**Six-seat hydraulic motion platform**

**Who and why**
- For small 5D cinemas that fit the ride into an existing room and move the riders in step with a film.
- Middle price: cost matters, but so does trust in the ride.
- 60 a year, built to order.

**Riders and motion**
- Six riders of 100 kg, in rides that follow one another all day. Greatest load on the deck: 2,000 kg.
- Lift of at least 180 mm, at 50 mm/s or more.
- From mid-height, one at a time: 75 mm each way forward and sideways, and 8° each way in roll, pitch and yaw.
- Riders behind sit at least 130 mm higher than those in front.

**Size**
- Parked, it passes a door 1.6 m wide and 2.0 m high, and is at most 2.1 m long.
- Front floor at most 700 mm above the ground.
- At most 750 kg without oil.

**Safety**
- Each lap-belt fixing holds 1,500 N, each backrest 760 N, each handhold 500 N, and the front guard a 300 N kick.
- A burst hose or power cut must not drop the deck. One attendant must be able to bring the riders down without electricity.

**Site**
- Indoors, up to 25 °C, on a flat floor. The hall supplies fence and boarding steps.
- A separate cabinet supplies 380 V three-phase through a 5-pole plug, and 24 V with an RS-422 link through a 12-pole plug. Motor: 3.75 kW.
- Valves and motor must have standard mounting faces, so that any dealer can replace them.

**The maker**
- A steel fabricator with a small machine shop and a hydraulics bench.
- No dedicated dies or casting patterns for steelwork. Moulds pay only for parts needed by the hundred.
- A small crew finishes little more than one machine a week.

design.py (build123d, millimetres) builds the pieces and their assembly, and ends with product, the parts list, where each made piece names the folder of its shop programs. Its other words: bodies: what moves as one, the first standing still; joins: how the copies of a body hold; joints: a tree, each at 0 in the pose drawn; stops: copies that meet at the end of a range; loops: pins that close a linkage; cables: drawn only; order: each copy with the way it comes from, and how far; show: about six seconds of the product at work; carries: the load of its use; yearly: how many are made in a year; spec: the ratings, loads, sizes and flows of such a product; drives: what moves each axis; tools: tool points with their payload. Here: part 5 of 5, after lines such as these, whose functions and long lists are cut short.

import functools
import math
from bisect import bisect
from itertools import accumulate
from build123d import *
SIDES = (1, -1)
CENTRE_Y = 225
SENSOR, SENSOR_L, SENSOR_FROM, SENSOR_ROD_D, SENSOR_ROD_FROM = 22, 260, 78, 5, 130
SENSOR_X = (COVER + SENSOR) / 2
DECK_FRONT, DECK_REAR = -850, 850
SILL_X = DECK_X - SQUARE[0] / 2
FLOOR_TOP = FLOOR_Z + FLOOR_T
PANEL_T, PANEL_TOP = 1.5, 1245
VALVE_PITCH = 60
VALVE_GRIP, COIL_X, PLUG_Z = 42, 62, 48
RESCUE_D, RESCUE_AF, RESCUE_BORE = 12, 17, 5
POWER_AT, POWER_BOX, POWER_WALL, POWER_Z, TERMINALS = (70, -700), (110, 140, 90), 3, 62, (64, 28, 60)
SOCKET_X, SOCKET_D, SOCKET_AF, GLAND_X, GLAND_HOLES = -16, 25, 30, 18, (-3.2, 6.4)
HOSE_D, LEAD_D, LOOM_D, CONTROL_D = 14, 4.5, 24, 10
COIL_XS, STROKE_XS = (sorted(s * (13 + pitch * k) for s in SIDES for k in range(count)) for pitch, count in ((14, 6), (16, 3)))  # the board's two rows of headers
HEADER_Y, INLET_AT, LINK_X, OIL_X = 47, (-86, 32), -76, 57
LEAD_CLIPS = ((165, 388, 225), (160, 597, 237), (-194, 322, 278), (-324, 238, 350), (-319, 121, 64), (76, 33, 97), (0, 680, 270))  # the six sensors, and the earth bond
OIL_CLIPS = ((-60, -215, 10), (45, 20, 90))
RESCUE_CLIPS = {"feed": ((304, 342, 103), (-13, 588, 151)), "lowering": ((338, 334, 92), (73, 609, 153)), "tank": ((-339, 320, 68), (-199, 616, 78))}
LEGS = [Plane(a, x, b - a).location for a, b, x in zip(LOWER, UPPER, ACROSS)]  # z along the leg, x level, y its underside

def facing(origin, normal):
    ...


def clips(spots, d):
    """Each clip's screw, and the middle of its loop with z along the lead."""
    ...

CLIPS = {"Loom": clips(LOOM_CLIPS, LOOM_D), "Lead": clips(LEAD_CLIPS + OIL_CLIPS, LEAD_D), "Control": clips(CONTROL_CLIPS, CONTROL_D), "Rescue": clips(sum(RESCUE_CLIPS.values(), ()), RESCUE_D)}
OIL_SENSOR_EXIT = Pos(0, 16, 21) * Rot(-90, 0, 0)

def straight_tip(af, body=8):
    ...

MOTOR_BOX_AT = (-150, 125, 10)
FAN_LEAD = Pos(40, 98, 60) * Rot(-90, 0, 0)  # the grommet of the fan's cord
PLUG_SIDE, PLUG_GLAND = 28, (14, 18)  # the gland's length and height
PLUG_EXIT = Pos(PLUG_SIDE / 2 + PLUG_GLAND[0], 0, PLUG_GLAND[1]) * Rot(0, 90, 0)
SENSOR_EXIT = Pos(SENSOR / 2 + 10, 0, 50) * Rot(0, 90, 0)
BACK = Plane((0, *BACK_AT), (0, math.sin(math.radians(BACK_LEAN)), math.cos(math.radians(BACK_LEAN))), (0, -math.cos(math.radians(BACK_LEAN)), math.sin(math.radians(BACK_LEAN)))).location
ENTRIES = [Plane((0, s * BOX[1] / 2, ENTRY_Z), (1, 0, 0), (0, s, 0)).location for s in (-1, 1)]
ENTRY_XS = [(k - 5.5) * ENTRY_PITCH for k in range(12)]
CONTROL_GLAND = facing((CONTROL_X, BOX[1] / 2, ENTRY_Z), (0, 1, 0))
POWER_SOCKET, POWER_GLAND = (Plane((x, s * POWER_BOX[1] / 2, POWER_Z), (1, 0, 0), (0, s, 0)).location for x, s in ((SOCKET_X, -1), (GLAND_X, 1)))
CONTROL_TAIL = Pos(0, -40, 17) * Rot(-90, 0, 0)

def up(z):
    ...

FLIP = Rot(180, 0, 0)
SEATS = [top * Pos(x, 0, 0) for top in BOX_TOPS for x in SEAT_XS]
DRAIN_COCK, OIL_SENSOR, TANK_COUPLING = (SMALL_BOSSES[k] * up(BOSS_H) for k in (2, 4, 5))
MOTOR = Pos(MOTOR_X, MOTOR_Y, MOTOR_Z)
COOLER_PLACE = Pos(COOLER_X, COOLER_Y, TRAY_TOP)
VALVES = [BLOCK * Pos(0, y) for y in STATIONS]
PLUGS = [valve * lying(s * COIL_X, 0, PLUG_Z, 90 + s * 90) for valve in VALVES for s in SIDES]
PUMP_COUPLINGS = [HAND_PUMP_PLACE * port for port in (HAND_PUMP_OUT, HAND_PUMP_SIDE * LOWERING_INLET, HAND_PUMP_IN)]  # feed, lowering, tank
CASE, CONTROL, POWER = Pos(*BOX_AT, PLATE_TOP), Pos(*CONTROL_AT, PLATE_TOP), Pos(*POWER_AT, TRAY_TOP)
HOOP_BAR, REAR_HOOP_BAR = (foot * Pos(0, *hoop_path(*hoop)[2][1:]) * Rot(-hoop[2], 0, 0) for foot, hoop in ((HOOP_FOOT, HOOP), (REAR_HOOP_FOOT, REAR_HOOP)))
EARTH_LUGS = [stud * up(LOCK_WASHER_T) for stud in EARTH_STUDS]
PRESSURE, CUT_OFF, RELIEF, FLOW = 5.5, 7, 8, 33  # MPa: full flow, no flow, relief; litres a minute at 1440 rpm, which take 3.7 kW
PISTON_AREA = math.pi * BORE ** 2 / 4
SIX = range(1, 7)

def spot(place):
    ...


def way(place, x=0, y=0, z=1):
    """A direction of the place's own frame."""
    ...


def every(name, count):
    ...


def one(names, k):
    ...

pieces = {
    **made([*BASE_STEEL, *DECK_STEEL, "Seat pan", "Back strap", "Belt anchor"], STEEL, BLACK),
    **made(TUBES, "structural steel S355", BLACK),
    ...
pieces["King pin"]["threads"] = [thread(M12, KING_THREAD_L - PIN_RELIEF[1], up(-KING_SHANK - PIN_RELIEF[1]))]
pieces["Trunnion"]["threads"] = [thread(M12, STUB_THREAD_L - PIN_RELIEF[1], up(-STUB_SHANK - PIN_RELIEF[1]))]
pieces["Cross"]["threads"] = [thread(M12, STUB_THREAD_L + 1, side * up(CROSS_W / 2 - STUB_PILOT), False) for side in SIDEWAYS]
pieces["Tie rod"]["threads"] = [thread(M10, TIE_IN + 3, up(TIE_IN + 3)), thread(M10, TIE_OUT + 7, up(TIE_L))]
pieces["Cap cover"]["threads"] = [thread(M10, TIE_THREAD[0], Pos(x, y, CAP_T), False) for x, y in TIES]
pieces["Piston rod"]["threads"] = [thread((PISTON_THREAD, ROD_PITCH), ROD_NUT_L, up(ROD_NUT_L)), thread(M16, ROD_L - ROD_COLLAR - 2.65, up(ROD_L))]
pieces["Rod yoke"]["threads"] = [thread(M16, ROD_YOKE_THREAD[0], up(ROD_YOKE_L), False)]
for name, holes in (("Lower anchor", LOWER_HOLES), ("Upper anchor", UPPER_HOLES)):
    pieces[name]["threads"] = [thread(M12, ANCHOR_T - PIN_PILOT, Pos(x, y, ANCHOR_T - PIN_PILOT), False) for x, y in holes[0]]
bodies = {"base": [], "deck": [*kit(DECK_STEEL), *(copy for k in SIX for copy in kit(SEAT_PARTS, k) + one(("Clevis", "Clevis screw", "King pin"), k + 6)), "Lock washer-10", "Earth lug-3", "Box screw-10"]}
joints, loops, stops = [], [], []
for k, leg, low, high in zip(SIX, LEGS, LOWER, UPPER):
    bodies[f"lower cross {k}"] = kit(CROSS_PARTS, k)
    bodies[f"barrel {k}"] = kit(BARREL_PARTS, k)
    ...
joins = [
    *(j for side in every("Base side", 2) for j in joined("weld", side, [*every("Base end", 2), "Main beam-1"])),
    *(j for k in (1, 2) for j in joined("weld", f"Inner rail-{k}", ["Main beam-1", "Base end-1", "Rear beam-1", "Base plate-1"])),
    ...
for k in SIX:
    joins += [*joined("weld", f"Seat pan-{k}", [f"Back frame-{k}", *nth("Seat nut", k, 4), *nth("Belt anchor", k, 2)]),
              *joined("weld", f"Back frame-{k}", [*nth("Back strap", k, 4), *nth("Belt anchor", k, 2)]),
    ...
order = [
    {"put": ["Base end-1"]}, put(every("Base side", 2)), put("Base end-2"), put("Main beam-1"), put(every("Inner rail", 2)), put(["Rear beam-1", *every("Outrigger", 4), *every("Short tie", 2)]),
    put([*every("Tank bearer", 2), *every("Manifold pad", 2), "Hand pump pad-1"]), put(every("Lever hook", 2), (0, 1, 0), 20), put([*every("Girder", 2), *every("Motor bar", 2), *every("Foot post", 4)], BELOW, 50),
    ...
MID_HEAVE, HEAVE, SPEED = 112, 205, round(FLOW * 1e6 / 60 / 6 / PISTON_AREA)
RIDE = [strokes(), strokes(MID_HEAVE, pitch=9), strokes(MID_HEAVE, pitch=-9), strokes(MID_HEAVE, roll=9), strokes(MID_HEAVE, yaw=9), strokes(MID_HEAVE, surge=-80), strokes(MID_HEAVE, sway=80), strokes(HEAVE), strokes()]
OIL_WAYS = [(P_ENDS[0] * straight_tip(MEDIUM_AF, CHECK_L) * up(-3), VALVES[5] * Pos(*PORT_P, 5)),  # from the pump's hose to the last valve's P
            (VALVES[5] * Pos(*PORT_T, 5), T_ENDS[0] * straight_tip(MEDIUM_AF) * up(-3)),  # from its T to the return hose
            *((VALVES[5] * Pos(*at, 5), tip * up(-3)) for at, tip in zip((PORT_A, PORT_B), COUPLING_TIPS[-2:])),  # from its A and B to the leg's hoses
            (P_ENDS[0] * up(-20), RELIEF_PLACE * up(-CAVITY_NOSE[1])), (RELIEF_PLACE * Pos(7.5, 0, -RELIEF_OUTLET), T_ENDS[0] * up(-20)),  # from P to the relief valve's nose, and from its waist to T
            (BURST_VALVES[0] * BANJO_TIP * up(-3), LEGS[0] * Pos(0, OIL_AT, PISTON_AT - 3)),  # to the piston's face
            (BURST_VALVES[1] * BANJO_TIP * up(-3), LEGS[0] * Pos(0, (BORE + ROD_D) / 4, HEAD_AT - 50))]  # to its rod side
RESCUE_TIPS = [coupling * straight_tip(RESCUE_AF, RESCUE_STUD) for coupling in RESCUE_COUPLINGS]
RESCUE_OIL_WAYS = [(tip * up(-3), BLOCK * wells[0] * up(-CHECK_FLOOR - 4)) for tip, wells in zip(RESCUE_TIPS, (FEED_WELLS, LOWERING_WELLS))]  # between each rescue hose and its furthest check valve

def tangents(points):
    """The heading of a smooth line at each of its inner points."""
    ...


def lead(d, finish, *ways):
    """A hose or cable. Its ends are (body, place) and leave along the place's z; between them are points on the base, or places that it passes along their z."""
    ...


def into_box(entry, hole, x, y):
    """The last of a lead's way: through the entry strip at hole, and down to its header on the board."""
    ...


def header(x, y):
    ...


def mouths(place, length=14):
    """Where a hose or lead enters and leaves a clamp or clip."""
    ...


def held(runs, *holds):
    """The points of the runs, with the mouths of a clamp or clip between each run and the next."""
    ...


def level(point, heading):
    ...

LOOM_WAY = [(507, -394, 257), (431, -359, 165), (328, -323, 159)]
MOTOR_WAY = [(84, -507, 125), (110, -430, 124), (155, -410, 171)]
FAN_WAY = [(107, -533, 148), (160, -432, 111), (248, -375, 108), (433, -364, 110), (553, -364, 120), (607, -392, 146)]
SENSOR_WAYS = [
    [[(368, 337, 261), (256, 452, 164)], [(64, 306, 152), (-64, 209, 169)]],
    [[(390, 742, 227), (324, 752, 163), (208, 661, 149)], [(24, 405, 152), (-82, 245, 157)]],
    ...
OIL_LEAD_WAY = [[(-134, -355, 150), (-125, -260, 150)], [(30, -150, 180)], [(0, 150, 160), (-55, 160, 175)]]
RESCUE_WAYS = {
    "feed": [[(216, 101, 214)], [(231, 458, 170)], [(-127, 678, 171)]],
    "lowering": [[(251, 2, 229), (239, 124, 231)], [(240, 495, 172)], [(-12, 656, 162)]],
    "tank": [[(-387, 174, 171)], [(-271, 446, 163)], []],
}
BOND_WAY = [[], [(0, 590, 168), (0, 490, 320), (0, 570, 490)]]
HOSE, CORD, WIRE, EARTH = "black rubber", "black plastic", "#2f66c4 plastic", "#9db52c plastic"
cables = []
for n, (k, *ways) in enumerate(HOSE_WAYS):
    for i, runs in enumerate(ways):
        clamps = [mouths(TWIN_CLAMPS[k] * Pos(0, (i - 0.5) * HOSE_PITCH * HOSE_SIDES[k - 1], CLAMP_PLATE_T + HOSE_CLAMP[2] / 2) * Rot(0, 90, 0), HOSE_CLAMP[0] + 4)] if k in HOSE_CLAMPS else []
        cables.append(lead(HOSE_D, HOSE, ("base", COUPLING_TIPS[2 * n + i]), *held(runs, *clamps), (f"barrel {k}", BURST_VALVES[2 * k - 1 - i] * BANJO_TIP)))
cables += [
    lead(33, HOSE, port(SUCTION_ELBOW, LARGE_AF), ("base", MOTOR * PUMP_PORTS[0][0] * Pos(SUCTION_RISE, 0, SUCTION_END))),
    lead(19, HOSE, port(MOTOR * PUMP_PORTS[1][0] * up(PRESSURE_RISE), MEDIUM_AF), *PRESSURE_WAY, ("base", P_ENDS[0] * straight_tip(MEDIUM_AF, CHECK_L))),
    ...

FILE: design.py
# Rescue, from the back of the base: the lowering valve lets all six cap ends out to the hand pump's inlet and the tank, each through its own orifice, and the rod ends refill from there.
# A leg that the riders' weight doesn't close is drawn in by pumping, with up to 4.7 kN: 30 double strokes park the deck from full height. In play the twelve check valves keep the legs apart
for n, (name, start, end) in enumerate(zip(RESCUE_CLIPS, (*RESCUE_TIPS, TANK_COUPLING * straight_tip(RESCUE_AF)), PUMP_COUPLINGS)):
    cables.append(lead(RESCUE_D, HOSE, ("base", start), *held(RESCUE_WAYS[name], *(mouths(loop) for _, loop in clips(RESCUE_CLIPS[name], RESCUE_D))), ("base", end * straight_tip(RESCUE_AF))))

# Rails, all from the cabinet, which is left out:
#   380 V three-phase, 8 A, power socket -> terminal strip -> motor (contactor and overload relay in the cabinet); 230 V, 0.2 A, same strip -> cooler fan. No mains enters the driver box
#   24 V for the coils, behind the safety relay: control socket -> the driver board's 10 A fuse -> twelve proportional coils of 0.9 A, six at most at a time, each pulsed by its own transistor, with a diode
#   24 V for the logic, ahead of the safety relay and on a core of its own: control socket -> 0.5 A fuse and diode -> the board's regulator
#   5 V, 0.1 A, the regulator -> its controller; through 150 ohms each, so that a shorted lead takes only 33 mA, to six potentiometers; through 4.7 kilohms to the oil's temperature sensor.
#   Each is read by one analogue input. A broken or shorted lead reads outside the range, and stops the ride. Above 55 C no ride starts; at 60 C the deck is parked and the pump stopped
#   The serial link and the watchdog's line come by the control socket, which uses nine poles. The controller beats from switch-on, so the reset button can pull the safety relay in.
#   The stop button, the switch on the fence's gate, or a controller that hangs, drops the relay, which cuts 380 V and the coils' 24 V; link and stroke readings stay alive.
#   The valves then spring shut; what their spools leak only lets the deck creep toward its parking stops. Lowering valve and hand pump bring it down for the riders to get off.
#   Earth: power socket -> terminal strip -> a stud through power box and tray; the motor and fan cords have their own earth cores; a slack bond joins base and deck.
LOOM_PITCH = 5  # the coil leads are tied into a loom, four wide and three high, that runs forward between the plugs and down to the plate
LOOM_START = [(valve * Pos(0, -VALVE_PITCH / 2, PLUG_Z + PLUG_GLAND[1])).position for valve in VALVES[::-1]]
LOOM_HOLDS = [mouth for _, loop in CLIPS["Loom"] for mouth in mouths(loop)]
LOOM = [*(level(point, (0, -1, 0)) for point in LOOM_START), *map(level, LOOM_WAY, tangents([LOOM_START[-1], *map(Vector, LOOM_WAY), LOOM_HOLDS[0].position])), *(level(mouth.position, way(mouth)) for mouth in LOOM_HOLDS)]
for n, plug in enumerate(PLUGS):
    station, side = n // 2, SIDES[n % 2]
    column, row = 1.5 - side * (1.5 - station % 2), 1 - station // 2
    hole = round(3 * column + 1 - row)
    lane = Pos((column - 1.5) * LOOM_PITCH, -row * LOOM_PITCH)
    turn = CASE * ENTRIES[0] * Pos(ENTRY_XS[hole] + 14, 0, 40 + 2 * (11 - hole))
    cables.append(lead(LEAD_D, WIRE, ("base", plug * PLUG_EXIT), *(place * lane for place in LOOM[5 - station:]), turn.position, *into_box(ENTRIES[0], ENTRY_XS[hole], COIL_XS[hole], -HEADER_Y)))
for k, leg, runs, (_, loop), hole in zip(SIX, LEGS, SENSOR_WAYS, CLIPS["Lead"], (4, 3, 2, 1, 0, 5)):
    cables.append(lead(LEAD_D, "grey plastic", (f"barrel {k}", leg * Pos(SENSOR_X, 0, SENSOR_FROM) * SENSOR_EXIT), *held(runs, mouths(loop)), *into_box(ENTRIES[1], STROKE_XS[hole], STROKE_XS[hole], HEADER_Y)))
cables.append(lead(LEAD_D, "grey plastic", ("base", OIL_SENSOR * OIL_SENSOR_EXIT), *held(OIL_LEAD_WAY, *(mouths(loop) for _, loop in clips(OIL_CLIPS, LEAD_D))), *into_box(ENTRIES[1], OIL_X, OIL_X, HEADER_Y)))
LUG_MOUTH = Pos(22, 0, 3.5) * Rot(0, 90, 0)
CONTROL_CORES = CASE * CONTROL_GLAND * up(-9) * FLIP
MOTOR_GLAND, FAN_GLAND = (POWER * POWER_GLAND * Pos(x, 0) for x in GLAND_HOLES)
TERMINAL_REACH = (POWER_BOX[1] - TERMINALS[1]) / 2
cables += [
    lead(11.5, CORD, ("base", POWER * POWER_SOCKET * up(-12) * FLIP), ("base", POWER * POWER_SOCKET * up(-TERMINAL_REACH))),  # inlet to terminals
    lead(11.5, CORD, ("base", MOTOR_GLAND * up(-TERMINAL_REACH)), MOTOR_GLAND * up(24), *MOTOR_WAY, ("base", MOTOR * Pos(MOTOR_BOX_AT) * Pos(0, 68, -20) * Rot(-90, 0, 0))),  # motor
    lead(5.5, CORD, ("base", FAN_GLAND * up(-TERMINAL_REACH)), FAN_GLAND * up(24), *FAN_WAY, ("base", COOLER_PLACE * FAN_LEAD)),  # fan
    lead(CONTROL_D, CORD, ("base", CONTROL * CONTROL_TAIL * FLIP), *(mouth for _, loop in CLIPS["Control"] for mouth in mouths(loop)), CASE * CONTROL_GLAND * up(24) * FLIP, ("base", CONTROL_CORES * FLIP)),  # 24 V and link
    lead(5, "red plastic", ("base", CONTROL_CORES * Pos(-2, 0)), header(INLET_AT[0] + 5, INLET_AT[1])),  # its three supply cores: coils, return, logic
    lead(3, "grey plastic", ("base", CONTROL_CORES * Pos(3, 0)), header(LINK_X + 9.5, HEADER_Y)),  # its serial link and watchdog line
    lead(3.5, EARTH, ("base", POWER * facing((-24, -TERMINALS[1] / 2, 22), (0, -1, 0))), ("base", EARTH_LUGS[0] * LUG_MOUTH)),  # the supply's earth, to the box and the base
    lead(LEAD_D, EARTH, ("base", EARTH_LUGS[1] * LUG_MOUTH), *held(BOND_WAY, mouths(CLIPS["Lead"][len(LEAD_CLIPS) - 1][1])), ("deck", EARTH_LUGS[2] * LUG_MOUTH)),  # earth bond
]

product = {
    "name": "Six-seat hydraulic motion platform",
    "yearly": 60,
    "pieces": pieces,
    "bodies": bodies,
    "joins": joins,
    "joints": joints,
    "loops": loops,
    "stops": stops,
    # The speed is that of all six legs at once, and the closed valves and burst valves hold the legs in place of a brake. Pump, valves and hoses are one drive for all six
    "drives": [{"joint": f"leg {k}.slide", "by": one(("Barrel", "Piston"), k), "rated": round(PRESSURE * PISTON_AREA), "peak": round(CUT_OFF * PISTON_AREA), "speed": SPEED, "brake": False} for k in SIX],
    "tools": [{"on": "Floor-2", "at": [0, CENTRE_Y, 1100], "payload_kg": 2000}],
    "carries": [{"on": every("Cushion cover", 6), "newtons": 6000}],
    "cables": cables,
    "order": order,
    "show": [{"move": move, "seconds": math.ceil(10 * max(abs(move[leg] - last[leg]) for leg in move) / SPEED) / 10} for last, move in zip(RIDE, RIDE[1:])],
    "spec": {"grams": 670000, "volts": 380, "watts": 3750,
             "loads": [*({"in": f"{name}-1", "bar": 10 * RELIEF} for name in ("Barrel", "Cap cover", "Head cover", "Manifold")), {"in": "Tank lid-1", "bar": 0.01},  # the tank breathes
                       {"on": "Belt anchor-1", "newtons": 1500, "way": way(SEATS[0], 0, -1, 1.2)},  # a rider of 100 kg at 3 g, on two anchors
                       {"on": "Back strap-3", "newtons": 760, "way": way(SEATS[0] * BACK, z=-1)},
                       {"on": "Front panel-1", "newtons": 300, "way": [0, -1, 0], "at": [SILL_X / 2, DECK_FRONT + PANEL_T, FLOOR_TOP + 100]},  # a foot
                       *({"on": name, "newtons": 500, "way": [0, 1, 0], "at": spot(bar)} for name, bar in (("Hoop-1", HOOP_BAR), ("Rear hoop-1", REAR_HOOP_BAR)))],
             "flows": [{"of": "oil", "bar": 10 * RELIEF, "in": spot(start), "out": spot(end), "bore": bore} for ways, bore in ((OIL_WAYS, 5), (RESCUE_OIL_WAYS, 3)) for start, end in ways]},
}
